**Background**

A small model-aircraft workshop sells flying models from a catalogue to hobby shops, schools and event companies. They ask for a radio-controlled flapping butterfly, ready to fly, for sports halls and calm, dry evenings. It should look like a swallowtail, in the air and at rest, and be safe to fly near an audience.

**Goals**

- Climb, descend and turn both ways under radio control, at no more than 3 m/s.
- Fly for 0.07 h (about 4 minutes) on one charge.
- Withstand a gust or a caught wing: 0.25 N m about the flapping axis on each side for a few seconds, with no more than 14 W drawn in all.
- Show the outline of all four wings at dusk.
- Survive a nose-first landing at 2 m/s on a hall floor.
- Let the user change a damaged wing in five minutes with one small screwdriver and no glue.

**Constraints**

- 400 a year.
- Flying mass at most 75 g.
- With the wings spread, at most 900 mm wide and 650 mm long, to fit the carrying case.
- Battery: the workshop's stock 7.4 V, 0.18 Ah lithium pack, 42 × 15 × 11 mm and 12 g, with a three-pin JST XH plug at 2.5 mm pitch. It is changed without tools.
- Radio: the stock six-channel 2.4 GHz AFHDS 2A transmitter, supplied with the model, and its receiver, 16 × 10 × 2.4 mm with a wire aerial.
- Catalogue price about €250 with the transmitter.
- The workshop builds by hand with two people, and can spend at most €1,000 on tooling.

# The design

## What 75 g and 3 m/s ask for

I aim for 64 g, which weighs 0.63 N. With about 0.2 m² of wing and a lift coefficient of 1, level flight needs √(2 × 0.63 / (1.2 × 0.2)) = 2.3 m/s. That sets the wing area. Spread flat, the wings measure about 775 mm across and 535 mm from forewing to tail.

There are two load cases:

- **Steady flight.** Each side carries 0.31 N at a mean of about 135 mm from its axis, or 0.04 N m. With the beat's air and inertia I estimate a peak of 0.11 N m, still to be tested.
- **Gust or caught wing.** 0.25 N m a side. This sizes the structure.

## How to beat and steer

| Choice | Taken | Alternative | Why it loses |
|---|---|---|---|
| Drive | one servo a side | one motor with a crank | equal, fixed strokes; turning needs another actuator |
| Hindwings | on the forewing's root | their own two servos | 17.6 g more, so 82 g |
| Flap axes | toed 25°, pointing back and outward | parallel to the body | hindwing's centre about 90 mm from the axis, not 16; servo bases 42 mm across, not 21 |
| Body | printed frame and nose guard | moulded shells | the moulds exceed the tooling budget |
| Main spar | 1.5 mm carbon | 1.2 mm carbon | about 1,500 MPa at 0.25 N m |

Unequal strokes turn the butterfly, beat and stroke set its height, and shifting both stroke centres trims its pitch. A gyro on the control board makes the same shift against pitching, since the wings' shallow V steadies only roll. The stroke runs from 10° below level to 60° above.

## What the servos must give

The servo is a slim 9 g unit, rated 0.25 N m for seconds and 0.37 N m at stall, with 600°/s unloaded at 7.4 V. It runs straight from the pack.

Two full beats a second mean 2 × 2 × 70 = 280°/s on average. On a straight torque-speed line, 0.20 N m remains there. A sine stroke peaks at 440°/s, where only 0.10 N m remains. That is short of the 0.11 N m peak I estimate, if it falls at mid-stroke. The full stroke must therefore slow to 1.9 beats a second, where 0.11 N m remains, with no proven margin.

The servo's two output bearings carry the wing. An outer bearing would add weight and a part to align.

## From spline to wingtip

An aluminium arm stays on each servo. The wing root takes it in a groove, and two M2 screws 9 mm apart hold it from the front. At 0.25 N m each screw carries 0.25 / 0.009 = 28 N.

The root holds three rods in four sockets: spar, leading edge, and both ends of the hindwing loop. If the spar took everything, its bending moment would be 0.25 / cos 14° = 0.258 N m. Its section modulus is π × 1.5³ / 32 = 0.33 mm³, which gives 780 MPa. Pultruded rod breaks from roughly 1,200 MPa.

Four 0.8 mm ribs fan out from each leading edge and bridge the spar. Nine drops of clear resin a wing tie the rods. The leading edge and the loop are straight stock sprung to shape, so they need no curved tooling.

## A body built round the battery

The servos form a wedge in the nose. The pack stands on edge behind them, between two jaws with 0.8 mm of play. Its floor ends in a sprung tongue with a hook, so a finger releases it. A 4 mm foam bumper, squeezed by 1.2 mm, presses the pack against the hook and cushions it in a nose landing.

The control board sits 8 mm above a deck over the pack, with the receiver below its rear end. Dry use lets the board stay uncovered and the servos unsealed.

## Pieces and processes

| Piece | Material | Process | What it asks of the shape |
|---|---|---|---|
| Servo frame, nose guard, wing roots | PA12 | powder printing; pilots and rod sockets drilled | openings that release powder |
| Wing skins, tip patches | polyester kite cloth, 35 g/m² | laser cut | flat outlines; the laser seals the edge |
| Spars, edges, ribs, loops | carbon fibre | bought rod, cut to length | straight sockets, gentle curves |
| Receiver pad, bumper | foam | laser cut | flat pieces |
| Control board | FR4, 0.8 mm | four-layer circuit board | 11.5 mm wide, on rails |
| Servos, arms, radio, gyro, plugs, lights | various | bought | standard interfaces |

At 400 a year, printing needs no mould and lets one frame combine pockets, battery bay and board seat.

## Leads that cross and wings that move

The servo leads cross in the nose and run back to three-way sockets under the board. Slack in the wedge lets the board lift by 20 mm for plugging. The 5 V receiver has a four-way plug, too wide for a 7.4 V servo socket.

Each wing has 21 LEDs: nine on the hindwing and twelve on the forewing. Their lead arches from the board to a plug near the flap axis. The battery plug is the main switch, and a 3.5 A fuse guards the pack.

## Building and repairing it

1. Screw the servos into the frame. Fit the nose guard, with its screw driven through the empty battery bay.
2. Fit bumper, pad and receiver. Plug in the leads under the lifted board and screw it down.
3. Centre the servos, then fit the arms and their centre screws.
4. Glue each wing on a jig, screw it to its arm and plug in its lights.
5. Slide in the battery.

A wing comes off with two screws and one plug. A servo also needs its arm removed and the board lifted.

## Check against the brief

| Target | Verdict |
|---|---|
| Climb, descend and turn | to be tested |
| 3 m/s | to be tested; estimate 2.3 m/s |
| 0.07 h | met by calculation: the controller shortens the stroke above 0.4 A a servo, so the pack gives about 0.9 A at most over time. Charged to 8.0 V, it holds about 80% of its charge, and 0.8 × 0.18 Ah / 0.9 A = 0.16 h |
| 0.25 N m a side | torque met by calculation: servo at its rating, spar 780 MPa, root 31 MPa of printed PA12's roughly 45 MPa; the pitching load on the servo's bearings, from wing area behind the hub, is to be tested |
| 14 W at that load | not shown: 2 × 0.81 A × 7.4 V + 0.5 W = 12.5 W at the nominal 7.4 V. A pack charged to 8.4 V would draw 14.1 W, so the charging instructions call for a charger set to end at 8.0 V, and a fresh pack draws 2 × 0.81 A × 8.0 V + 0.5 W = 13.5 W. The servos' current is an estimate, so the draw is still to be measured; above 14 W, the charge must end lower |
| Outline at dusk | to be tested; 42 LEDs |
| Swallowtail look | drawn with a tail on each hindwing; to be judged in flight |
| Safe near an audience | not shown: at 3 m/s it carries 0.5 × 0.064 × 3² = 0.29 J, and the leading edges end in bare 1.2 mm carbon. They need soft caps, not drawn so far, and then a contact test |
| Nose landing at 2 m/s | to be tested; the forewings reach 175 mm ahead of the nose and touch first in a steep dive |
| Wing change, one screwdriver, no glue | met: each spare wing comes with two pre-coated screws, since the wing screws are thread-locked; the five minutes to be tested |
| 75 g | met by estimate, 64 g |
| 900 × 650 mm | met, about 775 × 535 mm |
| Stock pack, changed without tools | met: 0.8 mm of play round the pack, a matching XH socket and a hook freed by finger |
| Stock radio | met: the 10 mm wide receiver lies in a 10.4 mm channel |
| €250 | not costed; bought radio and servos and straight rod serve it |
| €1,000 tooling | not costed; avoiding moulds serves it |
| 400 a year by two people | labour to be tested |

These weak spots stay open, and a tether test must settle the pitching before release:

- A stalled servo brings a spar working alone to 1,150 MPa at 7.4 V, close to breaking, and to about 1,250 MPa at 8.0 V, where it can break. Both stalled draw 18 W at 7.4 V, over the 14 W. The controller cuts both drives when a wing stays blocked for 0.5 s, which is too late for the spar. The board must also limit each servo to 0.81 A, which isn't in the model yet.
- The balance point lies behind the still wings' neutral point. It flies nose-high on its beat and doesn't glide.
- The pilot, the gyro and the wings' shallow V must steady it. The V steadies roll but not pitch, so pitch depends on the gyro, and the tether test must show that 1.9 beats a second correct it fast enough. If they don't, the wings must sit further back.
- At the bottom of the stroke the tips hang about 44 mm below the belly, so it is launched by hand.

design.py (build123d, millimetres) builds the pieces and their assembly, and ends with product, the parts list, where each made piece names the folder of its shop programs. Its other words: bodies: what moves as one, the first standing still; joins: how the copies of a body hold; joints: a tree, each at 0 in the pose drawn; lifted: off the floor for this move; cables: drawn only; order: each copy with the way it comes from, and how far; show: about six seconds of the product at work; beside: lies by the product; yearly: how many are made in a year; spec: the ratings, loads, sizes and flows of such a product; drives: what moves each axis; balances: it walks, flies, swims or balances. Part 1 of 2:

FILE: design.py
"""Remote-control flapping butterfly: two servos in a wedge, each swinging one forewing and hindwing."""
import functools
import math

from build123d import *


RIGHT, LEFT = SIDES = 1, -1
UP, DOWN, FORE, AFT = Vector(0, 0, 1), Vector(0, 0, -1), Vector(0, 1, 0), Vector(0, -1, 0)
STANDING, HANGING = (Align.CENTER, Align.CENTER, Align.MIN), (Align.CENTER, Align.CENTER, Align.MAX)

# Flap axes
HUB_X = 17  # centre line to the middle of each servo arm's hub
AXIS_Z = 23  # above the belly
TOE = 25  # each shaft points back and outward by this angle
RAISE = 12  # the wings at rest, above level
STROKE, SHORT_STROKE = (-10, 60), (8, 42)  # from level: the full beat, and the inner wing's in a turn
SKIN_H = 3.4  # the cloth's upper face above the flap axis

# Thread-forming screws for plastics, one size throughout
SCREW_D, SCREW_L, SCREW_HEAD = 1.7, 6, (3.2, 1.4)
PILOT_D, PILOT_DEPTH, SCREW_HOLE, SCREW_SEAT_D = 1.35, 5.8, 1.9, 3.8
M2_D, M2_L, M2_HEAD, M2_PITCH, M2_HOLE = 2, 4, (4, 1.6), 0.4, 2.2  # ISO 7045, in the servo's shaft and in its arm

# Slim servo
SERVO_RATED, SERVO_STALL, SERVO_SPEED = 0.25, 0.37, 600  # N m for seconds at a time, N m stalled, and degrees a second unloaded, at 7.4 V
SERVO_W, SERVO_L = 8, 23
SERVO_DROP = 7  # from the shaft down to the middle of the case
SERVO_BASE, SERVO_EAR, SERVO_TOP, SERVO_BOSS = 23.5, 10, 5, 3.5  # ahead of the hub
SERVO_SEAMS = (7, 21)
EAR_T, EAR_SPAN, EAR_PITCH = 1.2, 31, 27
BOSS_D, GEAR_COVER_D = 7, 5
SPLINE_D, SPLINE_ROOT, SPLINE_TEETH, SPLINE_END = 3.9, 3.5, 20, 0.3
SHAFT_DEPTH, SHAFT_THREAD = 4, 4.5
LEAD_AT, LEAD_D, LEAD_PITCH, LEAD_BEND = (-1, 2), 0.6, 0.7, 1.9  # the lead leaves the base, inboard of and above the shaft
SLACK_Y, SLACK_Z = (11.4, 15.2), 11  # it hangs in a loop inside the wedge, so that the board lifts 20 to reach the plugs

# Servo arm, aluminium; it stays on the servo, and the wing is screwed to it from the front
ARM_T, ARM_HUB_D, ARM_HUB_L, ARM_TIP_D = 2, 6, 4.1, 4.6
ARM_HOLES = (12, 21)  # tapped

# Servo frame
WALL, PLAY, LEAD_IN = 1, 0.2, 0.3
FRAME_H, FRAME_BOSS_L, FRAME_WINDOW = 32, 7, (5.5, 4.5)
BRIDGE_Y, BRIDGE_T = (10, 14.5), 2  # rear edge at the middle, front edge
STEM_Y = (16, 19)  # the upright that closes the wedge
PEG_D, PEG_L, PEG_Z, NOSE_SCREW_Z, DRIVER_HOLE = 2, 2.5, 7, 12.5, 4.5
POST_D = 4.2

# Nose guard
NOSE_Y, NOSE_R, NOSE_H, NOSE_CHIN, NOSE_WALL, NOSE_RIB = 27.5, 11, 27, 8, 0.9, 4

# Battery on edge under the board
BATTERY = (11, 42, 15)
BATTERY_Y, BATTERY_Z, BATTERY_R, BATTERY_CAP = -15, 3.4, 1.5, 6
BATTERY_REAR, BATTERY_FRONT = BATTERY_Y - BATTERY[1] / 2, BATTERY_Y + BATTERY[1] / 2

# Battery bay, in one piece with the frame: the pack slides in from behind, between floor, deck and two jaws
JAW_Y, JAW_W, JAW_WALL = (-20, -11), 14.8, 1.5
JAW_FLARE, BAY_PLAY = (0.9, 3), 0.8
FLOOR_W, FLOOR_T, FLOOR_RIB, TONGUE_ROOT = 9, 1.7, 1.6, -13  # behind its root the floor is a spring tongue
HOOK_W, HOOK_H, HOOK_TOP, HOOK_RAMP, HOOK_TIP = 5, 2.2, 1, 10, (1.5, 2.4)  # a fingertip presses it down with 3 N, at 0.9% of strain
BUMPER, BUMPER_SQUEEZE = (10, 13, 4), 1.2  # soft foam, which keeps the pack against the hook with 3 N and takes a nose-first landing
BULKHEAD_Y = (BATTERY_FRONT + BUMPER[2] - BUMPER_SQUEEZE, BRIDGE_Y[0] + PLAY)

# Deck over the battery: a channel whose rails carry the board to its rear end
DECK_T, DECK_LIP = 1.2, (1.7, 3.5)  # its end turns up to lead the pack in
DECK_Z = (BATTERY_Z + BATTERY[2] + BAY_PLAY, BATTERY_Z + BATTERY[2] + BAY_PLAY + DECK_T)
DECK_W, RAIL_T, RAIL_FRONT, KERB_H, RAIL_CAP = 12.2, 0.9, 2.8, 1.8, 1.5
RAIL_WINDOWS = [(-30.5, -21.5), (-9.5, 0.5)]

# Control board
BOARD_W, BOARD_Y, BOARD_T, BOARD_R = 11.5, (-34.5, 7), 0.8, 1
BOARD_Z = DECK_Z[1] + 8
BOARD_TOP = BOARD_Z + BOARD_T
BOARD_SCREWS = [(-3, 1), (-3, -14)]
PAD_HOLE, PAD_PITCH, LIGHTS_AT = 0.7, 1.7, (2.1, -14.35)
LIGHT_PADS = {side: [(LIGHTS_AT[0] + side * PAD_PITCH, LIGHTS_AT[1] + k * PAD_PITCH / 2) for k in (1, -1)] for side in SIDES}  # plus, minus
ANCHOR = (5.6, 3.8, 1.6)  # a drop of resin holds the light leads by their insulation
GYRO, GYRO_AT = (3, 2.5, 0.9), (2.5, -3)  # on top, clear of the front screw and its driver

# Sockets and plugs for both servos and the receiver: Molex PicoBlade, hanging under the board; the widths are those for three ways
SERVO_WAYS, RECEIVER_WAYS = 3, 4  # the 5 V receiver's plug is too wide for a servo's 7.4 V socket
PICO_PITCH, PICO_PIN, PICO_HOLE, PICO_TAIL = 1.25, 0.32, 0.5, 2.3
PICO_SOCKET, PICO_OFFSET = (5.5, 3.2, 4.2), 0.45  # the body's middle lies behind the pins
PICO_PLUG, PICO_MATED, PICO_FLANGE, PICO_KEY, PICO_CONTACT = (4.2, 2, 4), 5.7, 0.8, (2.4, 0.6), 0.28
SERVO_SOCKETS = {side: (-side * 2.875, 5.7) for side in SIDES}  # the leads cross
RECEIVER_SOCKET = (-1.6, -9.3)

# Battery socket and plug: JST XH, three pins, side entry
XH_PITCH, XH_PIN, XH_TAIL, XH_HOLE, XH_PIN_Y = 2.5, 0.64, 3.4, 0.95, -26.5
XH_SOCKET, XH_BEHIND = (9.9, 7, 6.1), 2.2
XH_PLUG, XH_PLUG_IN, XH_FLANGE, XH_CONTACT = (8.2, 7.5, 4.1), 6, (9.8, 0.8), 0.6
POWER_D, POWER_LOOP = 1.3, 15

# Receiver on a foam pad
RECEIVER, RECEIVER_Y, PAD_T = (10, 16, 2.4), -24.5, 1
RECEIVER_Z = DECK_Z[1] + PAD_T
AERIAL_D, AERIAL_L, AERIAL_X, AERIAL_FOOT = 0.6, 31, 4.2, 1.5  # a quarter wave of wire, which trails in free air behind the board and the pack

# Wing, laid flat: the right one, from its hub, with z = 0 on the cloth's upper face.
# Rods, root and lights lie on top
CLOTH_T = 0.1
ROOT_T, ROD_Z, SOCKET_PLAY, DRILL_POINT = 3.8, 1.9, 0.1, 0.3
KNEE, FORK = (8, 4), (8, 1)
SOCKETS = {  # where the arm starts, its heading, length and width, the rod's diameter and how deep it goes
    "edge": (KNEE, 66, 27, 3.2, 1.2, 12),
    "spar": (FORK, 39, 17.5, 3.6, 1.5, 13),
    "outer": (FORK, -25, 12.5, 3.2, 1.0, 8),
    "inner": (KNEE, -101, 24.5, 3.2, 1.0, 12),
}
WEBS = {("edge", "spar"): 2.5, ("spar", "outer"): 5.5, ("outer", "inner"): 5}  # radii between the arms
LUG_R, LUG_DROP, LUG_CHEEK, LUG_SEAT, SEAT_PLAY = (9.3, 23.5), 4.2, 2, 1.5, 0.1  # under the root, with a groove that takes the arm by both edges
RAMP = 22  # here it is flat, and the rod dips over this length
EDGE_CURVE, EDGE_END_HEADING = [(38, 64), (79, 117), (152, 171), (227, 196), (295, 201), (355, 192)], -13
LOOP_CURVE = [(99, -46), (158, -95), (192, -158), (189, -213), (149, -259), (76, -265), (17, -214), (-6, -140), (-4, -70)]
EDGE_MARGIN, LOOP_MARGIN = 1.5, 2
FORE_TIP = [(366, 181), (370, 163), (365, 144)]
FORE_HEEL = [(294, 0), (277, -35), (254, -63), (227, -75), (200, -78), (170, -71), (130, -53)]
FORE_ROOT, NOTCH_R = [(80, -31), (16, -0.5)], (14, 11)  # the cloth is notched round the root's lug, from behind it and from ahead of it
HIND_ROOT = [(4.5, -2.5), (12, -2.5)]
TAIL_BASE, TAIL_TIP, TAIL_R, TAIL_BLEND = [(155, -252), (116, -266)], (160, -314), 16, 3
RIB_D = 0.8
RIBS = {"First rib": (112, 4, 255), "Second rib": (79, -7, 256), "Third rib": (55, -20, 253), "Fourth rib": (38, -36, 233)}  # x on the leading edge, heading, length
PATCH, PATCH_R = (17, 14), 1.5  # it doubles the cloth under the leading edge and the spar's tip
BEAD_R, BEAD_GAP = 2, 0.04  # a drop of clear resin ties the rods wherever they meet or cross

# Lights: one string a wing, with nine LEDs round the hindwing and then twelve round the forewing
LED_SIZE, WIRE_D, WIRE_GAP, LIGHT_LEAD_D = (4, 2.4, 1.6), 0.3, 0.6, 0.5
HIND_LEDS, HIND_FIRST, HIND_PITCH, HIND_INSET = 9, 50, 76, 2.5
FORE_STRING = [[(3, -45), (12, -22), (27, -1)], [(42, -2), (95, -22)], [(166, -49)], [(203, -60), (236, -45)], [(260, -20), (277, 17)], [(308, 80)], [(338, 152)],
               [(339, 174), (329, 192), (302, 197)], [(265, 197), (228, 192)], [(190, 183), (153, 167)], [(121, 148), (91, 124)], [(66, 98), (44, 66)]]  # each run ends at an LED
INLINE_AT, INLINE_SIZE = (30, -13), (14, 3, 1.8)  # the lead's plug in the string's socket, so that the wing comes off
INLINE_GRIP, INLINE_NOSE, INLINE_KEY, INLINE_TIGHT = 5, (3.5, 2.2, 1), 0.4, 0.04
LEAD_ON_WING = (9, -24)

# Transmitter, lying on its back and its handle; sizes on its face are across and up from the lower edge.
TX_Y, TX_TILT = 95, 8
TX_T, TX_BEVEL = 35, 5
TX_OUTLINE = [(70, 0), (87, 17), (87, 130), (76, 143), (40, 148), (32, 154)]
TX_GIMBAL, TX_GIMBAL_R, TX_STICK = (56, 98), (28, 24), (7, 30)
TX_PANEL = [(54, 7), (63, 16), (63, 57), (42, 57), (39, 62)]
TX_SCREEN, TX_SCREEN_Y = (72, 35), 33
TX_PLATE = [(23, 121), (28, 126), (28, 146), (24, 150)]
TX_KNOB, TX_KNOB_SIZE = (17, 142), (12, 11)
TX_CORNER = [(37, 126), (37, 141), (72, 138), (80, 128), (74, 123), (62, 129), (50, 129)]
TX_TOGGLES = [(50, 135, 20), (70, 131, 12)]
TX_TRIMS = [(18, 97, 5, 11), (55, 65, 11, 5)]
TX_KEYS, TX_KEY_SIZE = [(53, 49), (53, 38)], (10, 5)
TX_POWER, TX_BIND, TX_HOOK = (53, 20, 10, 15), (-51, 19, 12), (98, 11, 28)
TX_AERIAL, TX_HANDLE, TX_HANDLE_ROOT = (14, 38), (50, 170, 11), (62, 134)
TX_SEAM, TX_SEAM_Z, TX_RELIEF = 0.6, 17, 0.8
TX_GRIP_SEAM = [(73, 22), (73, 70), (81, 78)]
TX_WAIST = [(22, 65), (15, 76), (28, 84), (28, 114)]  # the sunk field between the gimbals
TX_RIM, TX_BADGE, TX_BADGE_Y = 3, (38, 9), 130
TX_WINDOW, TX_SKIRT_D, TX_TRIM_RIBS, TX_HOOK_EYE = (38, 29), 16, 4, (4, 3)
TX_STICK_TEETH = 10


def heading(angle):
    return Vector(math.cos(math.radians(angle)), math.sin(math.radians(angle)), 0)


def servo_place(side):
    """From the hub: X to the right along the level arm, Y forward along the shaft."""
    return Pos(side * HUB_X, 0, AXIS_Z) * Rot(0, 0, side * TOE)


def shaft_place(side):
    return servo_place(side) * Rot(0, -side * RAISE, 0)


def arm_place(side):
    return shaft_place(side) * Rot(0, 0 if side == RIGHT else 180, 0)


def wing_place(side):
    return shaft_place(side) * Rot(0, 0, -side * TOE) * Pos(0, 0, SKIN_H)


def point(place, *xyz):
    return (place * Pos(*xyz)).position


def way(place, *xyz):
    return point(place, *xyz) - place.position


def across(y):
    """A sketch plane square to the servo's shaft; it extrudes toward the rear."""
    return Plane.XZ.offset(-y)


def both_sides(half):
    return half + [(-x, y) for x, y in reversed(half)]


# ---------------------------------------------------------------- wings

def mouth(name):
    start, angle, length = SOCKETS[name][:3]
    return Vector(start) + heading(angle) * length


def socket_way(name):
    return heading(SOCKETS[name][1])


def rod_d(name):
    return SOCKETS[name][4]


def socket_floor(name):
    return mouth(name) - socket_way(name) * SOCKETS[name][5] + Vector(0, 0, ROD_Z)


@functools.cache
def edge_line():
    return Edge.make_spline([mouth("edge"), *map(Vector, EDGE_CURVE)], [socket_way("edge"), heading(EDGE_END_HEADING)])


@functools.cache
def loop_line():
    return Edge.make_spline([mouth("outer"), *map(Vector, LOOP_CURVE), mouth("inner")], [socket_way("outer"), -socket_way("inner")])


def beside(line, u, margin):
    """The point that lies by margin to the left of a line."""
    return line @ u + UP.cross(line % u) * margin


def on_edge(distance):
    """Where along the leading edge a signed distance passes through zero."""
    low, high = 0.0, 1.0
    for _ in range(24):
        middle = (low + high) / 2
        low, high = (middle, high) if distance(edge_line() @ middle) < 0 else (low, middle)
    return low


def butt(u, direction, d):
    """How far short of the leading edge's centre line a rod of diameter d ends, to touch it."""
    along = edge_line() % u
    return (rod_d("edge") + d * abs(along.dot(direction))) / 2 / along.cross(direction).length


@functools.cache
def spar_station():
    return on_edge(lambda p: (p - mouth("spar")).cross(socket_way("spar")).Z)


@functools.cache
def rib_start(name):
    x, angle, _ = RIBS[name]
    u = on_edge(lambda p: p.X - x)
    return edge_line() @ u + heading(angle) * butt(u, heading(angle), RIB_D)


def meeting(start, direction, other_start, other_direction):
    """How far along one straight line it meets another."""
    return (other_start - start).cross(other_direction).Z / direction.cross(other_direction).Z


def spar_reach():
    """From the socket's mouth to the spar's tip, against the leading edge."""
    return (edge_line() @ spar_station() - mouth("spar")).dot(socket_way("spar")) - butt(spar_station(), socket_way("spar"), rod_d("spar"))


def on_wing(side, at, angle):
    """The place of something that lies on the cloth, along its own X."""
    return wing_place(side) * Pos(side * at.X, at.Y, at.Z) * Rot(0, 0, angle if side == RIGHT else 180 - angle)


def angle_of(direction):
    return math.degrees(math.atan2(direction.Y, direction.X))


def rib_place(side, name):
    return on_wing(side, rib_start(name), RIBS[name][1])


def patch_place(side):
    u = spar_station()
    return on_wing(side, beside(edge_line(), u, rod_d("edge") - PATCH[1] / 2), angle_of(edge_line() % u))


def arc_joint(p0, t0, p1, t1):
    """Where two tangent arcs meet that lead from p0, heading t0, to p1, heading t1."""
    chord, both = p1 - p0, t0 + t1
    arm = chord.dot(chord) / (chord.dot(both) + math.sqrt(chord.dot(both) ** 2 + 2 * (1 - t0.dot(t1)) * chord.dot(chord)))
    return (p0 + t0 * arm + p1 - t1 * arm) / 2


def sprung_rod(d, marks, side=RIGHT):
    """A straight carbon rod as it lies in the wing, sprung through marks of (point, direction)."""
    with BuildPart() as rod:
        with BuildLine() as path:
            for (p0, t0), (p1, t1) in zip(marks, marks[1:]):
                if (p1 - p0).cross(t0).length < 1e-6:
                    Line(p0, p1)
                else:
                    joint = arc_joint(p0, t0, p1, t1)
                    TangentArc(p0, joint, tangent=t0)
                    TangentArc(p1, joint, tangent=-t1)
        with BuildSketch(Plane(marks[0][0], x_dir=DOWN, z_dir=marks[0][1])):
            Circle(d / 2)
        sweep(path=path.wire())
        if side == LEFT:
            mirror(about=Plane.YZ, mode=Mode.REPLACE)
    return rod.part


def stepped_rod(d, stations):
    """A rod that runs straight along X and only changes its height; stations are (x, z)."""
    return sprung_rod(d, [(Vector(x, 0, z), heading(0)) for x, z in stations])


def make_main_spar():
    low, reach = rod_d("spar") / 2, spar_reach()  # its tip lies on the patch
    return stepped_rod(rod_d("spar"), [(-SOCKETS["spar"][5], ROD_Z), (0, ROD_Z), (RAMP, low), (reach - 2 * RAMP, low), (reach - RAMP, low + CLOTH_T), (reach, low + CLOTH_T)])


def over_spar(name):
    """How far along a rib it crosses the spar."""
    return meeting(rib_start(name), heading(RIBS[name][1]), mouth("spar"), socket_way("spar"))


def rib(name):
    over, low, length = over_spar(name), RIB_D / 2, RIBS[name][2]
    return stepped_rod(RIB_D, [(0, low), (over - RAMP, low), (over, low + rod_d("spar")), (over + RAMP, low), (length, low)])


def make_first_rib():
    return rib("First rib")


def make_second_rib():
    return rib("Second rib")


def make_third_rib():
    return rib("Third rib")


def make_fourth_rib():
    return rib("Fourth rib")


def curved_rod(line, first, last, side, patch=None):
    """A rod that follows a line on the cloth, from one socket or between two; it rises over the patch at that station."""
    on_cloth, in_root = UP * rod_d(first) / 2, UP * ROD_Z
    u0 = RAMP / line.length
    u1, steps = 1 - u0 if last else 1, round(line.length / (2 * RAMP))
    marks = [(socket_floor(first), socket_way(first)), (mouth(first) + in_root, socket_way(first))]
    for u in (u0 + (u1 - u0) * k / steps for k in range(steps + 1)):
        raised = patch is not None and abs(u - patch) < (u1 - u0) / steps + PATCH[0] / 2 / line.length
        marks.append((line @ u + on_cloth + UP * CLOTH_T * raised, line % u))
    if last:
        marks += [(mouth(last) + in_root, -socket_way(last)), (socket_floor(last), -socket_way(last))]
    return sprung_rod(rod_d(first), marks, side)


def make_right_leading_edge():
    return curved_rod(edge_line(), "edge", None, RIGHT, spar_station())


def make_left_leading_edge():
    return curved_rod(edge_line(), "edge", None, LEFT, spar_station())


def make_right_hindwing_loop():
    return curved_rod(loop_line(), "outer", "inner", RIGHT)


def make_left_hindwing_loop():
    return curved_rod(loop_line(), "outer", "inner", LEFT)


def forewing_skin(side):
    line = edge_line()
    front = [beside(line, k / 12, EDGE_MARGIN) for k in range(13)]
    outer = (Vector(FORE_HEEL[0]) - Vector(FORE_TIP[-1])).normalized()
    rear = (Vector(FORE_ROOT[1]) - Vector(FORE_ROOT[0])).normalized()
    behind, ahead, end = ARM_T / 2 - LUG_SEAT - LEAD_IN, ARM_T / 2 + LUG_CHEEK + LEAD_IN, LUG_R[1] + LEAD_IN
    notch = [heading(TOE) * r + heading(TOE + 90) * y for r, y in ((NOTCH_R[0], behind), (end, behind), (end, ahead), (NOTCH_R[1], ahead))]
    with BuildPart() as skin:
        with BuildSketch():
            with BuildLine():
                Spline(*front, tangents=(line % 0, line % 1))
                Spline(front[-1], *FORE_TIP, tangents=(line % 1, outer))
                Line(FORE_TIP[-1], FORE_HEEL[0])
                Spline(*FORE_HEEL, FORE_ROOT[0], tangents=(outer, rear))
                Polyline(*FORE_ROOT, *notch, front[0])
            make_face()
        extrude(amount=CLOTH_T, dir=(0, 0, -1))
        if side == LEFT:
            mirror(about=Plane.YZ, mode=Mode.REPLACE)
    return skin.part


def make_right_forewing_skin():
    return forewing_skin(RIGHT)


def make_left_forewing_skin():
    return forewing_skin(LEFT)


def hindwing_skin(side):
    line, tip = loop_line(), Vector(TAIL_TIP)
    rim = [beside(line, k / 24, LOOP_MARGIN) for k in range(25)]
    flanks = []  # where each side of the tail runs into its round tip
    for base, turn in zip(map(Vector, TAIL_BASE), (-1, 1)):
        flanks.append(tip + heading(angle_of(base - tip) + turn * math.degrees(math.acos(TAIL_R / (base - tip).length))) * TAIL_R)
    with BuildPart() as skin:
        with BuildSketch() as outline:
            with BuildLine():
                Spline(*rim, tangents=(line % 0, line % 1))
                Polyline(rim[-1], *HIND_ROOT, rim[0] - socket_way("outer") * 4, rim[0])
            make_face()
            with BuildLine():
                Polyline(flanks[1], TAIL_BASE[1], TAIL_BASE[0], flanks[0])
                TangentArc(flanks[0], flanks[1], tangent=flanks[0] - Vector(TAIL_BASE[0]))
            make_face()
            fillet([outline.vertices().sort_by_distance(base)[0] for base in TAIL_BASE], TAIL_BLEND)
        extrude(amount=CLOTH_T, dir=(0, 0, -1))
        if side == LEFT:
            mirror(about=Plane.YZ, mode=Mode.REPLACE)
    return skin.part


def make_right_hindwing_skin():
    return hindwing_skin(RIGHT)


def make_left_hindwing_skin():
    return hindwing_skin(LEFT)


def make_tip_patch():
    with BuildPart() as patch:
        with BuildSketch():
            RectangleRounded(*PATCH, PATCH_R)
        extrude(amount=CLOTH_T)
    return patch.part


def rod_ties():
    """Each drop of resin: its middle, the height that it stands on, and the two rods in it as (point, direction, diameter, whether it ends there)."""
    line, low, edge, spar, ties = edge_line(), RIB_D / 2, rod_d("edge"), rod_d("spar"), []
    for name, (x, angle, _) in RIBS.items():
        u, crossing = on_edge(lambda p: p.X - x), rib_start(name) + heading(angle) * over_spar(name)
        ties.append((beside(line, u, -edge / 2) + UP * low, 0, [(line @ u + UP * edge / 2, line % u, edge, False), (rib_start(name) + UP * low, heading(angle), RIB_D, True)]))
        ties.append((crossing + UP * (spar / 2 + low), 0, [(crossing + UP * spar / 2, socket_way("spar"), spar, False), (crossing + UP * (spar + low), heading(angle), RIB_D, False)]))
    u, tip = spar_station(), mouth("spar") + socket_way("spar") * spar_reach() + UP * (spar / 2 + CLOTH_T)
    return ties + [(tip, CLOTH_T, [(line @ u + UP * (edge / 2 + CLOTH_T), line % u, edge, False), (tip, -socket_way("spar"), spar, True)])]


def resin_beads(side):
    with BuildPart() as beads:
        for middle, floor, rods in rod_ties():
            with BuildPart():
                with Locations(middle):
                    Sphere(BEAD_R)
                split(bisect_by=Plane.XY.offset(floor))
                for at, along, d, ends in rods:
                    with Locations(Plane(at - along * (BEAD_GAP if ends else 2 * BEAD_R), x_dir=UP, z_dir=along)):
                        Cylinder(d / 2 + BEAD_GAP, 4 * BEAD_R, align=STANDING, mode=Mode.SUBTRACT)
        if side == LEFT:
            mirror(about=Plane.YZ, mode=Mode.REPLACE)
    return beads.part


def make_right_resin_beads():
    return resin_beads(RIGHT)


def make_left_resin_beads():
    return resin_beads(LEFT)


def arm_outline(play=0.0):
    """The servo arm, seen along its shaft."""
    hub, tip, reach = ARM_HUB_D / 2 + play, ARM_TIP_D / 2 + play, ARM_HOLES[-1]
    touch = heading(math.degrees(math.acos((hub - tip) / reach)))
    with BuildSketch(mode=Mode.PRIVATE) as outline:
        with BuildLine():
            a, b = (hub * touch.X, hub * touch.Y), (reach + tip * touch.X, tip * touch.Y)
            Line(a, b)
            ThreePointArc(b, (reach + tip, 0), (b[0], -b[1]))
            Line((b[0], -b[1]), (a[0], -a[1]))
            ThreePointArc((a[0], -a[1]), (-hub, 0), a)
        make_face()
    return outline.sketch


def flank(name, hand, along):
    """A point on the left (1) or right (-1) side of one of the root's arms."""
    start, angle, _, width = SOCKETS[name][:4]
    return Vector(start) + heading(angle) * along + heading(angle + 90) * (hand * width / 2)


def crotch(a, b):
    """Where the right side of one arm meets the left side of the next."""
    return flank(a, -1, meeting(flank(a, -1, 0), socket_way(a), flank(b, 1, 0), socket_way(b)))


ARM_FACE = Plane(Rot(0, 0, TOE) * Pos(0, 0, -SKIN_H) * across(ARM_T / 2).location)  # the floor of the arm's seat
LUG_HOLES = [ARM_FACE.location * Pos(r, 0) for r in ARM_HOLES]


def wing_root(side):
    names = list(SOCKETS)
    corners = []
    for name, following in zip(names, names[1:] + names[:1]):
        corners += [flank(name, 1, SOCKETS[name][2]), flank(name, -1, SOCKETS[name][2]), crotch(name, following)]
    with BuildPart() as root:
        with BuildSketch() as plan:
            Polygon(*reversed(corners), align=None)
            for pair, radius in WEBS.items():
                fillet(plan.vertices().sort_by_distance(crotch(*pair))[0], radius)
        extrude(amount=ROOT_T)
        chamfer(root.faces().sort_by(Axis.Z)[-1].edges(), LEAD_IN)
        with BuildSketch(ARM_FACE.offset(-LUG_CHEEK)) as lug:
            with Locations((LUG_R[0], -LUG_DROP)):
                Rectangle(LUG_R[1] - LUG_R[0], LUG_DROP + SKIN_H, align=Align.MIN)
            chamfer(lug.vertices().group_by(Axis.Y)[0], LEAD_IN)
        extrude(amount=LUG_CHEEK + LUG_SEAT)
        for depth, play in ((LUG_SEAT, SEAT_PLAY), (LEAD_IN, SEAT_PLAY + LEAD_IN)):  # the arm's seat, and its lead-in
            with BuildSketch(ARM_FACE.offset(LUG_SEAT)):
                add(arm_outline(play))
                with Locations((LUG_R[1], 0)):
                    Rectangle(2 * (LUG_R[1] - ARM_HOLES[-1]), ARM_TIP_D + 2 * play)
            extrude(amount=-depth, taper=45 * (depth == LEAD_IN), mode=Mode.SUBTRACT)
        with Locations(*LUG_HOLES):
            Hole(M2_HOLE / 2, LUG_CHEEK)
        for name in names:
            bore = (rod_d(name) + SOCKET_PLAY) / 2
            with Locations(Plane(socket_floor(name), z_dir=socket_way(name))):  # drilled for its rod
                Cylinder(bore, SOCKETS[name][5], align=STANDING, mode=Mode.SUBTRACT)
                Cone(0, bore, DRILL_POINT * 2 * bore, align=HANGING, mode=Mode.SUBTRACT)
                with Locations((0, 0, SOCKETS[name][5])):
                    Cone(bore, bore + LEAD_IN, LEAD_IN, align=HANGING, mode=Mode.SUBTRACT)
        if side == LEFT:
            mirror(about=Plane.YZ, mode=Mode.REPLACE)
    return root.part


def make_right_wing_root():
    return wing_root(RIGHT)


def make_left_wing_root():
    return wing_root(LEFT)


def make_wing_led():
    with BuildPart() as led:  # a chip LED in a drop of resin
        with BuildSketch():
            SlotOverall(*LED_SIZE[:2])
        extrude(amount=LED_SIZE[2])
        fillet(led.faces().sort_by(Axis.Z)[-1].edges(), LED_SIZE[2] / 2)
    return led.part


def inline_nose(tight=0.0):
    """The light plug's nose, seen from its end; one cut corner keys it."""
    with BuildSketch(mode=Mode.PRIVATE) as nose:
        with Locations((0, INLINE_SIZE[2] / 2)):
            Rectangle(INLINE_NOSE[1] + tight, INLINE_NOSE[2] + tight)
        chamfer(nose.vertices().group_by(Axis.Y)[-1].sort_by(Axis.X)[-1], INLINE_KEY)
    return nose.sketch


def make_light_socket():
    with BuildPart() as socket:
        with BuildSketch(Plane.YZ.offset(INLINE_GRIP)):
            with Locations((0, INLINE_SIZE[2] / 2)):
                RectangleRounded(*INLINE_SIZE[1:], INLINE_KEY)
        extrude(amount=INLINE_SIZE[0] - INLINE_GRIP)
        with BuildSketch(Plane.YZ.offset(INLINE_GRIP)):
            add(inline_nose())
        extrude(amount=INLINE_NOSE[0], mode=Mode.SUBTRACT)
    return socket.part


def make_light_plug():
    with BuildPart() as plug:
        with BuildSketch(Plane.YZ):
            with Locations((0, INLINE_SIZE[2] / 2)):
                RectangleRounded(INLINE_SIZE[1], INLINE_SIZE[2] - PLAY, INLINE_KEY)
        extrude(amount=INLINE_GRIP)
        with BuildSketch(Plane.YZ.offset(INLINE_GRIP)):
            add(inline_nose(INLINE_TIGHT))
        extrude(amount=INLINE_NOSE[0])
    return plug.part


@functools.cache
def light_string():
    """The string's way over the cloth, from its socket on, and how far along it each LED lies."""
    loop, start = loop_line(), Vector(INLINE_AT) + socket_way("outer") * INLINE_SIZE[0]
    hind = [beside(loop, (HIND_FIRST + k * HIND_PITCH / 3) / loop.length, -HIND_INSET) for k in range(3 * HIND_LEDS - 2)]
    line = Edge.make_spline([start, *hind, *(Vector(p) for run in FORE_STRING for p in run)])
    return line, [line.param_at_point(p) for p in (*hind[::3], *(run[-1] for run in FORE_STRING))]


def led_places(side):
    line, stations = light_string()
    return [on_wing(side, line @ u, angle_of(line % u)) for u in stations]


# ---------------------------------------------------------------- drives

def spline_outline(play=0.0):
    teeth = [heading(180 * k / SPLINE_TEETH) * ((SPLINE_ROOT if k % 2 else SPLINE_D) / 2 + play) for k in range(2 * SPLINE_TEETH)]
    return [(p.X, p.Y) for p in teeth]


EAR_HOLES = [(0, -SERVO_DROP + k * EAR_PITCH / 2) for k in (1, -1)]


def make_servo_case():
    with BuildPart() as case:
        with BuildSketch(across(SERVO_BASE)):
            with Locations((0, -SERVO_DROP)):
                RectangleRounded(SERVO_W, SERVO_L, 0.6)
        extrude(amount=SERVO_BASE - SERVO_TOP)
        for y in SERVO_SEAMS:  # between gear lid, middle and base
            with BuildSketch(across(y)):
                with Locations((0, -SERVO_DROP)):
                    Rectangle(SERVO_W + 1, SERVO_L + 1)
                    RectangleRounded(SERVO_W - 0.4, SERVO_L - 0.4, 0.4, mode=Mode.SUBTRACT)
            extrude(amount=0.2, mode=Mode.SUBTRACT)
        with BuildSketch(across(SERVO_EAR)):
            with Locations((0, -SERVO_DROP)):
                RectangleRounded(SERVO_W, EAR_SPAN, 2)
            with Locations(*EAR_HOLES):
                Circle(SCREW_HOLE / 2, mode=Mode.SUBTRACT)
        extrude(amount=EAR_T)
        with BuildSketch(across(SERVO_TOP)):
            Circle(BOSS_D / 2)
            with Locations((0, -GEAR_COVER_D)):
                Circle(GEAR_COVER_D / 2)
        extrude(amount=SERVO_TOP - SERVO_BOSS)
        with BuildSketch(across(SERVO_BOSS)):
            Circle(SPLINE_D / 2 + 0.03)
        extrude(amount=-SHAFT_DEPTH, mode=Mode.SUBTRACT)
    return case.part


def make_servo_output():
    with BuildPart() as output:
        with BuildSketch(across(SERVO_BOSS + SHAFT_DEPTH)):
            Circle(SPLINE_D / 2)
        extrude(amount=SHAFT_DEPTH + 0.2)
        with BuildSketch(across(SERVO_BOSS)):
            Polygon(*spline_outline(), align=None)
        extrude(amount=SERVO_BOSS - SPLINE_END - LEAD_IN)
        with Locations(across(SPLINE_END)):
            Cone(SPLINE_ROOT / 2 - LEAD_IN / 2, SPLINE_ROOT / 2 - 1.5 * LEAD_IN, LEAD_IN, align=HANGING)
        with BuildSketch(across(SPLINE_END)):
            Circle(M2_D / 2)
        extrude(amount=-SHAFT_THREAD, mode=Mode.SUBTRACT)
    return output.part


def make_servo_arm():
    with BuildPart() as arm:
        with BuildSketch(across(ARM_T / 2)):
            add(arm_outline())
            with Locations(*[(r, 0) for r in ARM_HOLES]):
                Circle(M2_D / 2, mode=Mode.SUBTRACT)
        extrude(amount=ARM_T)
        with BuildSketch(across(-ARM_T / 2)):
            Circle(ARM_HUB_D / 2)
        extrude(amount=-ARM_HUB_L)
        with BuildSketch(across(SPLINE_END)):
            Polygon(*spline_outline(0.01), align=None)
        extrude(amount=-ARM_HUB_L, mode=Mode.SUBTRACT)
        with BuildSketch(across(SPLINE_END)):
            Circle(M2_HOLE / 2)
        extrude(amount=ARM_T, mode=Mode.SUBTRACT)
    return arm.part


def pan_screw(d, length, head, tip):
    with BuildPart() as screw:
        with BuildSketch(Plane.XZ):
            with BuildLine():
                Polyline((0, head[1]), (0, -length), (tip[0] / 2, -length), (d / 2, tip[1] - length), (d / 2, 0), (head[0] / 2, 0), (head[0] / 2, head[1] / 2))
                TangentArc((head[0] / 2, head[1] / 2), (head[0] / 3, head[1]), tangent=(0, 1))
                Line((head[0] / 3, head[1]), (0, head[1]))
            make_face()
        revolve(axis=Axis.Z)
        with BuildSketch(Plane.XY.offset(head[1])):  # cross recess
            Rectangle(d, d / 4)
            Rectangle(d / 4, d)
        extrude(amount=-0.6 * head[1], mode=Mode.SUBTRACT)
    return screw.part


def make_screw():
    return pan_screw(SCREW_D, SCREW_L, SCREW_HEAD, (0.3, 1.36))


def make_m2_screw():
    return pan_screw(M2_D, M2_L, M2_HEAD, (1.5, 0.24))


# ---------------------------------------------------------------- body

POCKET_IN = -SERVO_W / 2 - PLAY  # the pocket's inboard face, from the shaft
FRAME_PILOTS = [*(Pos(x, y, BOARD_Z) for x, y in BOARD_SCREWS), *(servo_place(side) * across(SERVO_EAR).location * Pos(*hole) for side in SIDES for hole in EAR_HOLES)]
NOSE_PILOT = across(STEM_Y[1]).location * Pos(0, NOSE_SCREW_Z)


def on_frame(x, y):
    """A place beside the right servo, in the body's plan."""
    p = point(servo_place(RIGHT), x, y, 0)
    return p.X, p.Y


def wedge_side(y):
    """The place at y in the middle of the right pocket's inboard wall."""
    x0, y0 = on_frame(POCKET_IN - WALL / 2, SERVO_EAR)
    return x0 - (y - y0) * math.tan(math.radians(TOE)), y


def deck():
    """The channel over the battery, with the receiver in it and the board on its rails and two posts."""
    end, knee, front, kerb = BOARD_Y[0], BOARD_Y[0] + DECK_LIP[1], BULKHEAD_Y[1], DECK_Z[1] + KERB_H
    with BuildPart(mode=Mode.PRIVATE) as channel:
        with BuildSketch(Plane.YZ):
            Polygon((end, DECK_Z[0] + DECK_LIP[0]), (knee, DECK_Z[0]), (front, DECK_Z[0]), (front, kerb), (RAIL_FRONT, kerb), (RAIL_FRONT, BOARD_Z), (end, BOARD_Z), align=None)
            for y0, y1 in RAIL_WINDOWS:
                with Locations((y0, kerb)):
                    RectangleRounded(y1 - y0, BOARD_Z - RAIL_CAP - kerb, RAIL_CAP, align=Align.MIN, mode=Mode.SUBTRACT)
        extrude(amount=DECK_W / 2, both=True)
        with BuildSketch(Plane.YZ):
            Polygon((end, DECK_Z[1] + DECK_LIP[0]), (knee, DECK_Z[1]), (front, DECK_Z[1]), (front, BOARD_Z), (end, BOARD_Z), align=None)
        extrude(amount=DECK_W / 2 - RAIL_T, both=True, mode=Mode.SUBTRACT)
        with BuildSketch(Plane.XY.offset(DECK_Z[1])):
            with Locations(*BOARD_SCREWS):
                Circle(POST_D / 2)
        extrude(amount=BOARD_Z - DECK_Z[1])
    return channel.part


def battery_bay():
    """Two jaws, which are also the skids, and the floor, which ends in a spring tongue with a hook behind the pack."""
    outer, inner, under = JAW_W / 2, JAW_W / 2 - JAW_WALL, BATTERY_Z - FLOOR_T
    crest, tip = BATTERY_REAR - HOOK_TOP, BATTERY_REAR - HOOK_TOP - HOOK_RAMP
    with BuildPart(mode=Mode.PRIVATE) as bay:
        with BuildSketch(across(JAW_Y[1])):
            Polygon((inner, 0), (outer - LEAD_IN, 0), (outer, LEAD_IN), (outer, BOARD_TOP), (inner + LEAD_IN, BOARD_TOP), (inner, BOARD_TOP - LEAD_IN), align=None)
        extrude(amount=JAW_Y[1] - JAW_Y[0])
        with BuildSketch():  # the mouth is flared
            Polygon((inner, JAW_Y[0]), (inner + JAW_FLARE[0], JAW_Y[0]), (inner, JAW_Y[0] + JAW_FLARE[1]), align=None)
        extrude(amount=DECK_Z[0], mode=Mode.SUBTRACT)
        mirror(about=Plane.YZ)
        with BuildSketch():  # a bar ties the jaws, and a rib runs from it to the keel
            with Locations((0, TONGUE_ROOT)):
                Rectangle(2 * inner, JAW_Y[1] - TONGUE_ROOT, align=(Align.CENTER, Align.MIN))
                Rectangle(FLOOR_RIB, BULKHEAD_Y[0] - TONGUE_ROOT, align=(Align.CENTER, Align.MIN))
        extrude(amount=BATTERY_Z)
        with BuildSketch(Plane.XY.offset(under)):
            Polygon(*both_sides([(HOOK_W / 2, BATTERY_REAR), (FLOOR_W / 2, TONGUE_ROOT), (FLOOR_W / 2, BULKHEAD_Y[0])]), align=None)
        extrude(amount=FLOOR_T)
        with BuildSketch(Plane.YZ):  # the pack rides over the hook's ramp; its face is square
            Polygon((BATTERY_REAR, under), (BATTERY_REAR, BATTERY_Z + HOOK_H), (crest, BATTERY_Z + HOOK_H), (tip, HOOK_TIP[1]), (tip, HOOK_TIP[0]), align=None)
        extrude(amount=HOOK_W / 2, both=True)
    return bay.part


def make_servo_frame():
    ear_face = Plane(servo_place(RIGHT) * across(SERVO_EAR).location)
    width, middle = SERVO_W + PLAY + WALL, -(PLAY + WALL) / 2
    heel = on_frame(POCKET_IN - WALL / 2, SERVO_EAR)
    with BuildPart() as frame:
        with BuildSketch(ear_face):  # the screw bosses above and below the servo
            with Locations((middle, -SERVO_DROP)):
                RectangleRounded(width, FRAME_H, 1)
        extrude(amount=-FRAME_BOSS_L)
        with BuildSketch(ear_face):
            with Locations((middle, -SERVO_DROP)):
                RectangleRounded(width, SERVO_L + 2 * (PLAY + WALL), 0.5)
        extrude(amount=SERVO_EAR - SERVO_BASE)
        with BuildSketch(ear_face):  # the pocket, open outboard to cool the servo
            with Locations((POCKET_IN, -SERVO_DROP)):
                Rectangle(width, SERVO_L + 2 * PLAY, align=(Align.MIN, Align.CENTER))
        extrude(amount=SERVO_EAR - SERVO_BASE, mode=Mode.SUBTRACT)
        with BuildSketch(ear_face):
            with Locations((POCKET_IN - LEAD_IN, -SERVO_DROP)):
                Rectangle(width + 2 * LEAD_IN, SERVO_L + 2 * (PLAY + LEAD_IN), align=(Align.MIN, Align.CENTER))
        extrude(amount=-LEAD_IN, taper=45, mode=Mode.SUBTRACT)
        with BuildSketch(Plane(servo_place(RIGHT))):  # windows above and below the servo's motor
            with Locations((middle, (SERVO_EAR + FRAME_BOSS_L + SERVO_BASE) / 2)):
                RectangleRounded(*FRAME_WINDOW, WALL)
        extrude(amount=FRAME_H, both=True, mode=Mode.SUBTRACT)
        mirror(about=Plane.YZ)
        for z in (0, FRAME_H - BRIDGE_T):  # keel and bridge tie the two pockets
            with BuildSketch(Plane.XY.offset(z)):
                inner, outer = on_frame(POCKET_IN + WALL, SERVO_EAR), on_frame(SERVO_W / 2 - WALL, SERVO_EAR)
                tip = (outer[0] - (BRIDGE_Y[1] - outer[1]) * math.tan(math.radians(TOE)), BRIDGE_Y[1])
                with BuildLine():
                    Polyline(*both_sides([heel, inner, outer, tip]))
                    ThreePointArc(heel, (0, BRIDGE_Y[0]), (-heel[0], heel[1]))
                make_face()
            extrude(amount=BRIDGE_T)
        with BuildSketch(Plane.XY.offset(AXIS_Z - SERVO_DROP - SERVO_L / 2)):
            Polygon(*both_sides([wedge_side(y) for y in STEM_Y]), align=None)
        extrude(amount=DECK_Z[1] - (AXIS_Z - SERVO_DROP - SERVO_L / 2))
        with BuildSketch():  # the bulkhead ends the battery's bay
            Polygon(*both_sides([wedge_side(y) for y in BULKHEAD_Y]), align=None)
        extrude(amount=DECK_Z[1])
        with BuildSketch(Plane.XY.offset(DECK_Z[0])):  # the deck widens into both pockets
            Polygon(*both_sides([(DECK_W / 2, heel[1] - 2), heel, wedge_side(BULKHEAD_Y[1])]), align=None)
        extrude(amount=DECK_T)
        add(deck())
        add(battery_bay())
        with Locations(*FRAME_PILOTS):
            CounterSinkHole(PILOT_D / 2, PILOT_D / 2 + LEAD_IN, PILOT_DEPTH, 90)
        with BuildSketch(across(STEM_Y[1])):  # the nose guard's peg clocks it in a slot
            with Locations((0, PEG_Z)):
                SlotCenterToCenter(WALL, PEG_D + 2 * PLAY, rotation=90)
        extrude(amount=STEM_Y[1] - STEM_Y[0], mode=Mode.SUBTRACT)
        with Locations(across(STEM_Y[0])), Locations((0, NOSE_SCREW_Z)):  # its screw is reached through the battery's bay
            CounterBoreHole(SCREW_HOLE / 2, SCREW_SEAT_D / 2, WALL, STEM_Y[1] - STEM_Y[0])
        with BuildSketch(across(BULKHEAD_Y[1])):
            with Locations((0, NOSE_SCREW_Z)):
                Circle(DRIVER_HOLE / 2)
        extrude(amount=BULKHEAD_Y[1] - BULKHEAD_Y[0], mode=Mode.SUBTRACT)
    return frame.part


def make_nose_guard():
    chin = AXIS_Z - SERVO_DROP - SERVO_L / 2 - WALL
    near, far = on_frame(POCKET_IN - 2 * WALL, SERVO_BASE + 2 * PLAY), on_frame(2 * SERVO_W, SERVO_BASE + 2 * PLAY)
    with BuildPart() as guard:
        for inset, mode in ((0, Mode.ADD), (NOSE_WALL, Mode.SUBTRACT)):
            with BuildSketch(Plane.XZ.offset(NOSE_R - NOSE_Y)) as section:
                with Locations((0, chin + inset)):
                    Rectangle(NOSE_R - inset, NOSE_H - chin, align=Align.MIN)
                fillet(section.vertices().group_by(Axis.Y)[0].sort_by(Axis.X)[-1], NOSE_CHIN - inset)
            revolve(axis=Axis((0, NOSE_Y - NOSE_R, 0), (0, 0, 1)), mode=mode)
        with BuildSketch():  # only what lies ahead of the servos stays
            Polygon(*both_sides([near, far, (far[0], 2 * NOSE_Y)]), align=None)
        extrude(amount=FRAME_H, mode=Mode.INTERSECT)
        with BuildSketch(Plane.YZ) as rib:
            with Locations((STEM_Y[1], chin + NOSE_WALL / 2)):
                Rectangle(NOSE_Y - NOSE_WALL / 2 - STEM_Y[1], DECK_Z[0] - chin, align=Align.MIN)
            fillet(rib.vertices().group_by(Axis.Y)[0].sort_by(Axis.X)[-1], NOSE_CHIN - NOSE_WALL / 2)
        extrude(amount=NOSE_RIB / 2, both=True)
        with BuildSketch(across(STEM_Y[1])):
            with Locations((0, PEG_Z)):
                Circle(PEG_D / 2)
        extrude(amount=PEG_L)
        chamfer(guard.edges().filter_by(GeomType.CIRCLE).group_by(Axis.Y)[0], LEAD_IN)
        with Locations(NOSE_PILOT):
            CounterSinkHole(PILOT_D / 2, PILOT_D / 2 + LEAD_IN, PILOT_DEPTH, 90)
    return guard.part


def make_battery_bumper():
    with BuildPart() as bumper:
        with BuildSketch():
            RectangleRounded(*BUMPER[:2], BATTERY_R)
        extrude(amount=BUMPER[2])
    return bumper.part


def make_battery():
    with BuildPart() as battery:
        with BuildSketch(across(BATTERY[1] / 2)):  # two flat cells, back to back
            with GridLocations(BATTERY[0] / 2 - PLAY, 0, 2, 1):
                RectangleRounded(BATTERY[0] / 2 + PLAY, BATTERY[2], BATTERY_R)
        extrude(amount=BATTERY[1] - BATTERY_CAP)
        with BuildSketch(across(-BATTERY[1] / 2)):  # the taped end, where the leads come out
            RectangleRounded(BATTERY[0], BATTERY[2], BATTERY_R)
        extrude(amount=-BATTERY_CAP)
        fillet(battery.faces().sort_by(Axis.Y)[0].edges(), BATTERY_R / 2)
    return battery.part


XH_PINS = [(k * XH_PITCH, XH_PIN_Y) for k in (1, 0, -1)]  # minus, between the cells, plus
LIGHT_HOLES = [p for pads in LIGHT_PADS.values() for p in pads]


def pico_pins(ways, x=0, y=0):
    """Minus and plus come first, and the signal last."""
    return [(x + (k - (ways - 1) / 2) * PICO_PITCH, y) for k in range(ways)]


SERVO_PINS = {side: pico_pins(SERVO_WAYS, *at) for side, at in SERVO_SOCKETS.items()}
RECEIVER_PINS = pico_pins(RECEIVER_WAYS, *RECEIVER_SOCKET)


def make_control_board():
    with BuildPart() as board:
        with BuildSketch():
            with Locations((0, sum(BOARD_Y) / 2)):
                RectangleRounded(BOARD_W, BOARD_Y[1] - BOARD_Y[0], BOARD_R)
            for places, d in ((BOARD_SCREWS, SCREW_HOLE), (XH_PINS, XH_HOLE), (LIGHT_HOLES, PAD_HOLE), (SERVO_PINS[RIGHT] + SERVO_PINS[LEFT] + RECEIVER_PINS, PICO_HOLE)):
                with Locations(*places):
                    Circle(d / 2, mode=Mode.SUBTRACT)
        extrude(amount=BOARD_T)
    return board.part


XH_MOUTH = -XH_BEHIND - XH_SOCKET[1]  # from the row of pins


def make_battery_socket():
    middle = XH_SOCKET[2] / 2
    with BuildPart() as socket:
        with Locations((0, -XH_BEHIND, 0)):
            Box(*XH_SOCKET, align=(Align.CENTER, Align.MAX, Align.MIN))
        with Locations(*[(side * (XH_SOCKET[0] - 0.8) / 2, -XH_BEHIND, 0) for side in SIDES]):  # cheeks beside the pins
            Box(0.8, XH_BEHIND + 1, middle, align=(Align.CENTER, Align.MIN, Align.MIN))
        with BuildSketch(across(XH_MOUTH)):
            with Locations((0, middle)):
                Rectangle(XH_PLUG[0] + 0.1, XH_PLUG[2] + 0.1)
            with Locations(*[(x, XH_SOCKET[2]) for x in (-XH_PITCH, XH_PITCH)]):  # key slots
                Rectangle(1.1, middle)
        extrude(amount=-XH_PLUG_IN, mode=Mode.SUBTRACT)
        with Locations(*[(x, 0, middle) for x, _ in XH_PINS]):
            Box(XH_PIN, XH_PIN, middle + XH_TAIL, align=HANGING)
            with Locations((0, XH_PIN / 2, 0)):
                Box(XH_PIN, XH_SOCKET[1], XH_PIN, align=(Align.CENTER, Align.MAX, Align.CENTER))
    return socket.part


def make_battery_plug():
    with BuildPart() as plug:  # its origin lies in the socket's mouth
        with BuildSketch(across(XH_PLUG_IN)):
            Rectangle(XH_PLUG[0], XH_PLUG[2])
            with Locations(*[(x, XH_PLUG[2] / 2) for x in (-XH_PITCH, XH_PITCH)]):  # keys
                Rectangle(1, 1.4)
        extrude(amount=XH_PLUG[1])
        with BuildSketch(across(XH_PLUG_IN - XH_PLUG[1])):
            Rectangle(XH_FLANGE[0], XH_PLUG[2])
        extrude(amount=-XH_FLANGE[1])
        with BuildSketch(across(XH_PLUG_IN)):
            with Locations(*[(x, 0) for x, _ in XH_PINS]):
                Rectangle(XH_CONTACT, XH_CONTACT)
        extrude(amount=XH_PLUG_IN - 1, mode=Mode.SUBTRACT)
    return plug.part


def pico_width(size, ways):
    """Each further way widens a housing by one pitch."""
    return size[0] + (ways - SERVO_WAYS) * PICO_PITCH


def pico_section(ways):
    """The plug's body, with the rib on one side that keys it."""
    with BuildSketch(mode=Mode.PRIVATE) as section:
        Rectangle(pico_width(PICO_PLUG, ways), PICO_PLUG[1])
        with Locations((0, -PICO_PLUG[1] / 2)):
            Rectangle(pico_width(PICO_KEY, ways), PICO_KEY[1], align=(Align.CENTER, Align.MAX))
    return section.sketch


def pico_socket(ways):
    with BuildPart() as socket:  # its origin lies on the board's underside, amid the pins
        with Locations((0, -PICO_OFFSET, 0)):
            Box(pico_width(PICO_SOCKET, ways), *PICO_SOCKET[1:], align=HANGING)
        with BuildSketch(Plane.XY.offset(-PICO_MATED)):
            add(pico_section(ways))
        extrude(amount=PICO_PLUG[2], mode=Mode.SUBTRACT)
        with BuildSketch(Plane.XY.offset(PICO_TAIL)):
            with Locations(*pico_pins(ways)):
                Rectangle(PICO_PIN, PICO_PIN)
        extrude(amount=-PICO_TAIL - PICO_SOCKET[2])
    return socket.part


def pico_plug(ways):
    with BuildPart() as plug:  # its origin lies where the wires leave it
        with BuildSketch():
            add(pico_section(ways))
        extrude(amount=PICO_PLUG[2])
        with BuildSketch():
            Rectangle(pico_width(PICO_SOCKET, ways), PICO_PLUG[1])
        extrude(amount=PICO_FLANGE)
        with BuildSketch(Plane.XY.offset(PICO_FLANGE)):
            with Locations(*pico_pins(ways)):
                Rectangle(PICO_CONTACT, PICO_CONTACT)
        extrude(amount=PICO_PLUG[2], mode=Mode.SUBTRACT)
    return plug.part


def make_lead_socket():
    return pico_socket(SERVO_WAYS)


def make_lead_plug():
    return pico_plug(SERVO_WAYS)


def make_receiver_socket():
    return pico_socket(RECEIVER_WAYS)


def make_receiver_plug():
    return pico_plug(RECEIVER_WAYS)


def make_lead_anchor():
    with BuildPart() as anchor:
        with BuildSketch():
            RectangleRounded(*ANCHOR[:2], ANCHOR[2] / 2)
        extrude(amount=ANCHOR[2])
        fillet(anchor.faces().sort_by(Axis.Z)[-1].edges(), ANCHOR[2] / 4)
        with Locations(*[(x - LIGHTS_AT[0], y - LIGHTS_AT[1]) for x, y in LIGHT_HOLES]):
            Cylinder(LIGHT_LEAD_D / 2 + BEAD_GAP, ANCHOR[2], align=STANDING, mode=Mode.SUBTRACT)
    return anchor.part


def make_gyro():
    with BuildPart() as gyro:
        Box(*GYRO, align=STANDING)
    return gyro.part


def make_receiver_pad():
    with BuildPart() as pad:
        with BuildSketch():
            RectangleRounded(RECEIVER[0] - 2, RECEIVER[1] - 4, 1)
        extrude(amount=PAD_T)
    return pad.part


def make_receiver():
    with BuildPart() as receiver:
        with BuildSketch():
            RectangleRounded(*RECEIVER[:2], 0.5)
        extrude(amount=BOARD_T)
        with Locations((0, -3, BOARD_T), (0, 3, BOARD_T)):  # radio chip and controller
            Box(5, 5, RECEIVER[2] - BOARD_T, align=STANDING)
    return receiver.part

def make_receiver_aerial():
    with BuildPart() as aerial:
        with BuildSketch(across(AERIAL_FOOT - RECEIVER[1] / 2)):
            with Locations((AERIAL_X, BOARD_T + AERIAL_D / 2)):
                Circle(AERIAL_D / 2)
        extrude(amount=AERIAL_FOOT + AERIAL_L)
    return aerial.part


# ---------------------------------------------------------------- transmitter, a bought unit

TX_FACE = Plane.XY.offset(TX_T)


def mirrored(places):
    return [(side * x, y) for x, y, *_ in places for side in SIDES]


def make_transmitter_case():
    half, reach, bar = TX_HANDLE
    foot = -reach * math.tan(math.radians(TX_TILT)) + bar / 2 / math.cos(math.radians(TX_TILT))
    top = TX_OUTLINE[-1][1]
    with BuildPart() as case:
        with BuildSketch() as plan:
            Polygon(*both_sides(TX_OUTLINE), align=None)
            fillet(plan.vertices(), 2 * TX_BEVEL)
        extrude(amount=TX_T)
        chamfer(case.faces().sort_by(Axis.Z)[-1].edges(), TX_BEVEL)
        with BuildSketch(Plane.XY.offset(TX_SEAM_Z)):  # the seam between its two shells
            Rectangle(4 * top, 4 * top)
            add(Face(plan.wire().offset_2d(-TX_SEAM)), mode=Mode.SUBTRACT)
        extrude(amount=TX_SEAM, mode=Mode.SUBTRACT)
        with BuildSketch(TX_FACE):  # the seams of the side grips, and the sunk field
            with BuildLine():
                Polyline(*TX_GRIP_SEAM)
            trace(line_width=TX_SEAM)
            mirror(about=Plane.YZ)
            Polygon(*both_sides(TX_WAIST), align=None)
        extrude(amount=-TX_RELIEF, mode=Mode.SUBTRACT)
        with Locations(TX_FACE), Locations(*mirrored([TX_GIMBAL])):
            Cylinder(TX_GIMBAL_R[0], 2 * TX_BEVEL)
            Cylinder(TX_GIMBAL_R[1], 3 * TX_BEVEL, mode=Mode.SUBTRACT)
            Box(*TX_WINDOW, 4 * TX_BEVEL, mode=Mode.SUBTRACT)
            with Locations((0, 0, -2 * TX_BEVEL)):
                Cylinder(12, 36, rotation=(0, 90, 0))
                Cylinder(9, 14, align=STANDING)
        with BuildSketch(TX_FACE.offset(-TX_BEVEL)):  # the rim round the knobs' plate
            Polygon(*both_sides(TX_PLATE), align=None)
            offset(amount=TX_RIM, kind=Kind.INTERSECTION)
        extrude(amount=TX_BEVEL + TX_RIM / 2)
        with BuildSketch(TX_FACE):
            Polygon(*both_sides(TX_PLATE), align=None)
        extrude(amount=TX_RIM, mode=Mode.SUBTRACT)
        with BuildSketch(across(top - TX_BEVEL)):
            with Locations((0, TX_T / 2)):
                RectangleRounded(TX_AERIAL[0] + 2, TX_AERIAL[0] + 6, 3)
        with BuildSketch(across(top + TX_AERIAL[1])):
            with Locations((0, TX_T / 2)):
                RectangleRounded(TX_AERIAL[0] - 3, TX_AERIAL[0] - 2, 3)
        loft()
        for side in SIDES:  # the handle's legs lean inward
            with BuildSketch(across(TX_HANDLE_ROOT[1])):
                with Locations((side * TX_HANDLE_ROOT[0], bar)):
                    RectangleRounded(bar, 2 * bar - 2, 2)
            with BuildSketch(across(reach)):
                with Locations((side * (half - bar / 2), foot)):
                    RectangleRounded(bar - 2, bar - 2, 2)
            loft()
        with Locations((0, reach, foot)):
            Cylinder(bar / 2, 2 * half, rotation=(0, 90, 0))
    return case.part


def make_transmitter_panel():
    with BuildPart() as panel:
        with BuildSketch(TX_FACE):
            Polygon(*both_sides(TX_PANEL), align=None)
            with Locations((0, TX_SCREEN_Y)):
                Rectangle(*TX_SCREEN, mode=Mode.SUBTRACT)
        extrude(amount=0.6)
        with BuildSketch(TX_FACE):
            with Locations(*mirrored(TX_KEYS)):
                RectangleRounded(*TX_KEY_SIZE, 1.5)
            with Locations(TX_POWER[:2]):
                RectangleRounded(*TX_POWER[2:], 1)
            with Locations(TX_BIND[:2]):
                Circle(TX_BIND[2] / 2)
        extrude(amount=1.5)
    return panel.part


def make_transmitter_screen():
    with BuildPart() as screen:
        with BuildSketch(TX_FACE):
            with Locations((0, TX_SCREEN_Y)):
                Rectangle(*TX_SCREEN)
        extrude(amount=0.5)
    return screen.part


def make_transmitter_controls():
    with BuildPart() as controls:
        with BuildSketch(TX_FACE):
            Polygon(*TX_CORNER[::-1], align=None)
            mirror(about=Plane.YZ)
        extrude(amount=0.6)
        with BuildSketch(TX_FACE):
            Polygon(*both_sides(TX_PLATE), align=None)
        extrude(amount=TX_RIM)
        with BuildSketch(TX_FACE.offset(TX_RIM)):  # the name plate, and a skirt under each knob
            with Locations((0, TX_BADGE_Y)):
                SlotOverall(*TX_BADGE)
            with Locations(*mirrored([TX_KNOB])):
                Circle(TX_SKIRT_D / 2)
        extrude(amount=TX_RELIEF)
        with BuildSketch(TX_FACE):
            with Locations(*mirrored([TX_KNOB])):
                Circle(TX_KNOB_SIZE[0] / 2)
        extrude(amount=TX_RIM + TX_KNOB_SIZE[1])
        chamfer(controls.edges().group_by(Axis.Z)[-1], TX_RELIEF)
        for (x, y, w, h), floor in zip(TX_TRIMS, (TX_RELIEF, 0)):  # ribbed trim rockers, the inner pair in the sunk field
            with Locations(TX_FACE.offset(-floor)), Locations(*mirrored([(x, y)])):
                Box(w, h, TX_RIM, align=STANDING)
                with Locations((0, 0, TX_RIM)), GridLocations(w / TX_TRIM_RIBS, h / TX_TRIM_RIBS, *((TX_TRIM_RIBS, 1) if w > h else (1, TX_TRIM_RIBS))):
                    Box(*((TX_SEAM, h) if w > h else (w, TX_SEAM)), TX_RELIEF, mode=Mode.SUBTRACT)
        with Locations(TX_FACE.offset(-TX_RELIEF)), Locations((0, TX_HOOK[0])):  # the neck strap's eye on its plate
            Box(*TX_HOOK[1:], TX_RIM, align=STANDING)
            Box(TX_HOOK_EYE[0], 3 * TX_HOOK_EYE[1], TX_RIM + 2 * TX_HOOK_EYE[1], align=STANDING)
            with Locations((0, 0, TX_RIM + TX_HOOK_EYE[1])):
                Cylinder(TX_HOOK_EYE[1] / 2, TX_HOOK_EYE[0], rotation=(0, 90, 0), mode=Mode.SUBTRACT)
        for toggle in TX_TOGGLES:
            with Locations(TX_FACE), Locations(*mirrored([toggle])):
                Cylinder(3.5, 4, align=STANDING)
                with Locations((0, 0, 3)):
                    Cone(1.2, 2, toggle[2], rotation=(-20, 0, 0), align=STANDING)
    return controls.part


def make_transmitter_stick():
    with BuildPart() as stick:
        Cylinder(TX_STICK[0] / 4, TX_STICK[1] / 3, align=STANDING)
        with Locations((0, 0, TX_STICK[1] / 3)):
            Cylinder(TX_STICK[0] / 2, TX_STICK[1] / 2, align=STANDING)
        chamfer(stick.edges().sort_by(Axis.Z)[-1], 0.8)
        with Locations((0, 0, TX_STICK[1] * 5 / 6)), PolarLocations(TX_STICK[0] / 2, TX_STICK_TEETH):  # its crown is notched
            Box(TX_STICK[0] / 2, TX_SEAM, TX_RIM, mode=Mode.SUBTRACT)
    return stick.part


TX_PLACE = Pos(0, TX_Y, 0) * Rot(TX_TILT, 0, 0)

if __name__ == "__main__":
    case, output, arm, screw, m2_screw = make_servo_case(), make_servo_output(), make_servo_arm(), make_screw(), make_m2_screw()
    spar, first, second, third, fourth = make_main_spar(), make_first_rib(), make_second_rib(), make_third_rib(), make_fourth_rib()
    patch, led, stick = make_tip_patch(), make_wing_led(), make_transmitter_stick()
    lead_socket, lead_plug, light_socket, light_plug = make_lead_socket(), make_lead_plug(), make_light_socket(), make_light_plug()
    assembly = Compound(children=[
        Pos(0, 0, 0) * make_servo_frame(),  # Servo frame-1
        Pos(0, 0, 0) * make_nose_guard(),  # Nose guard-1
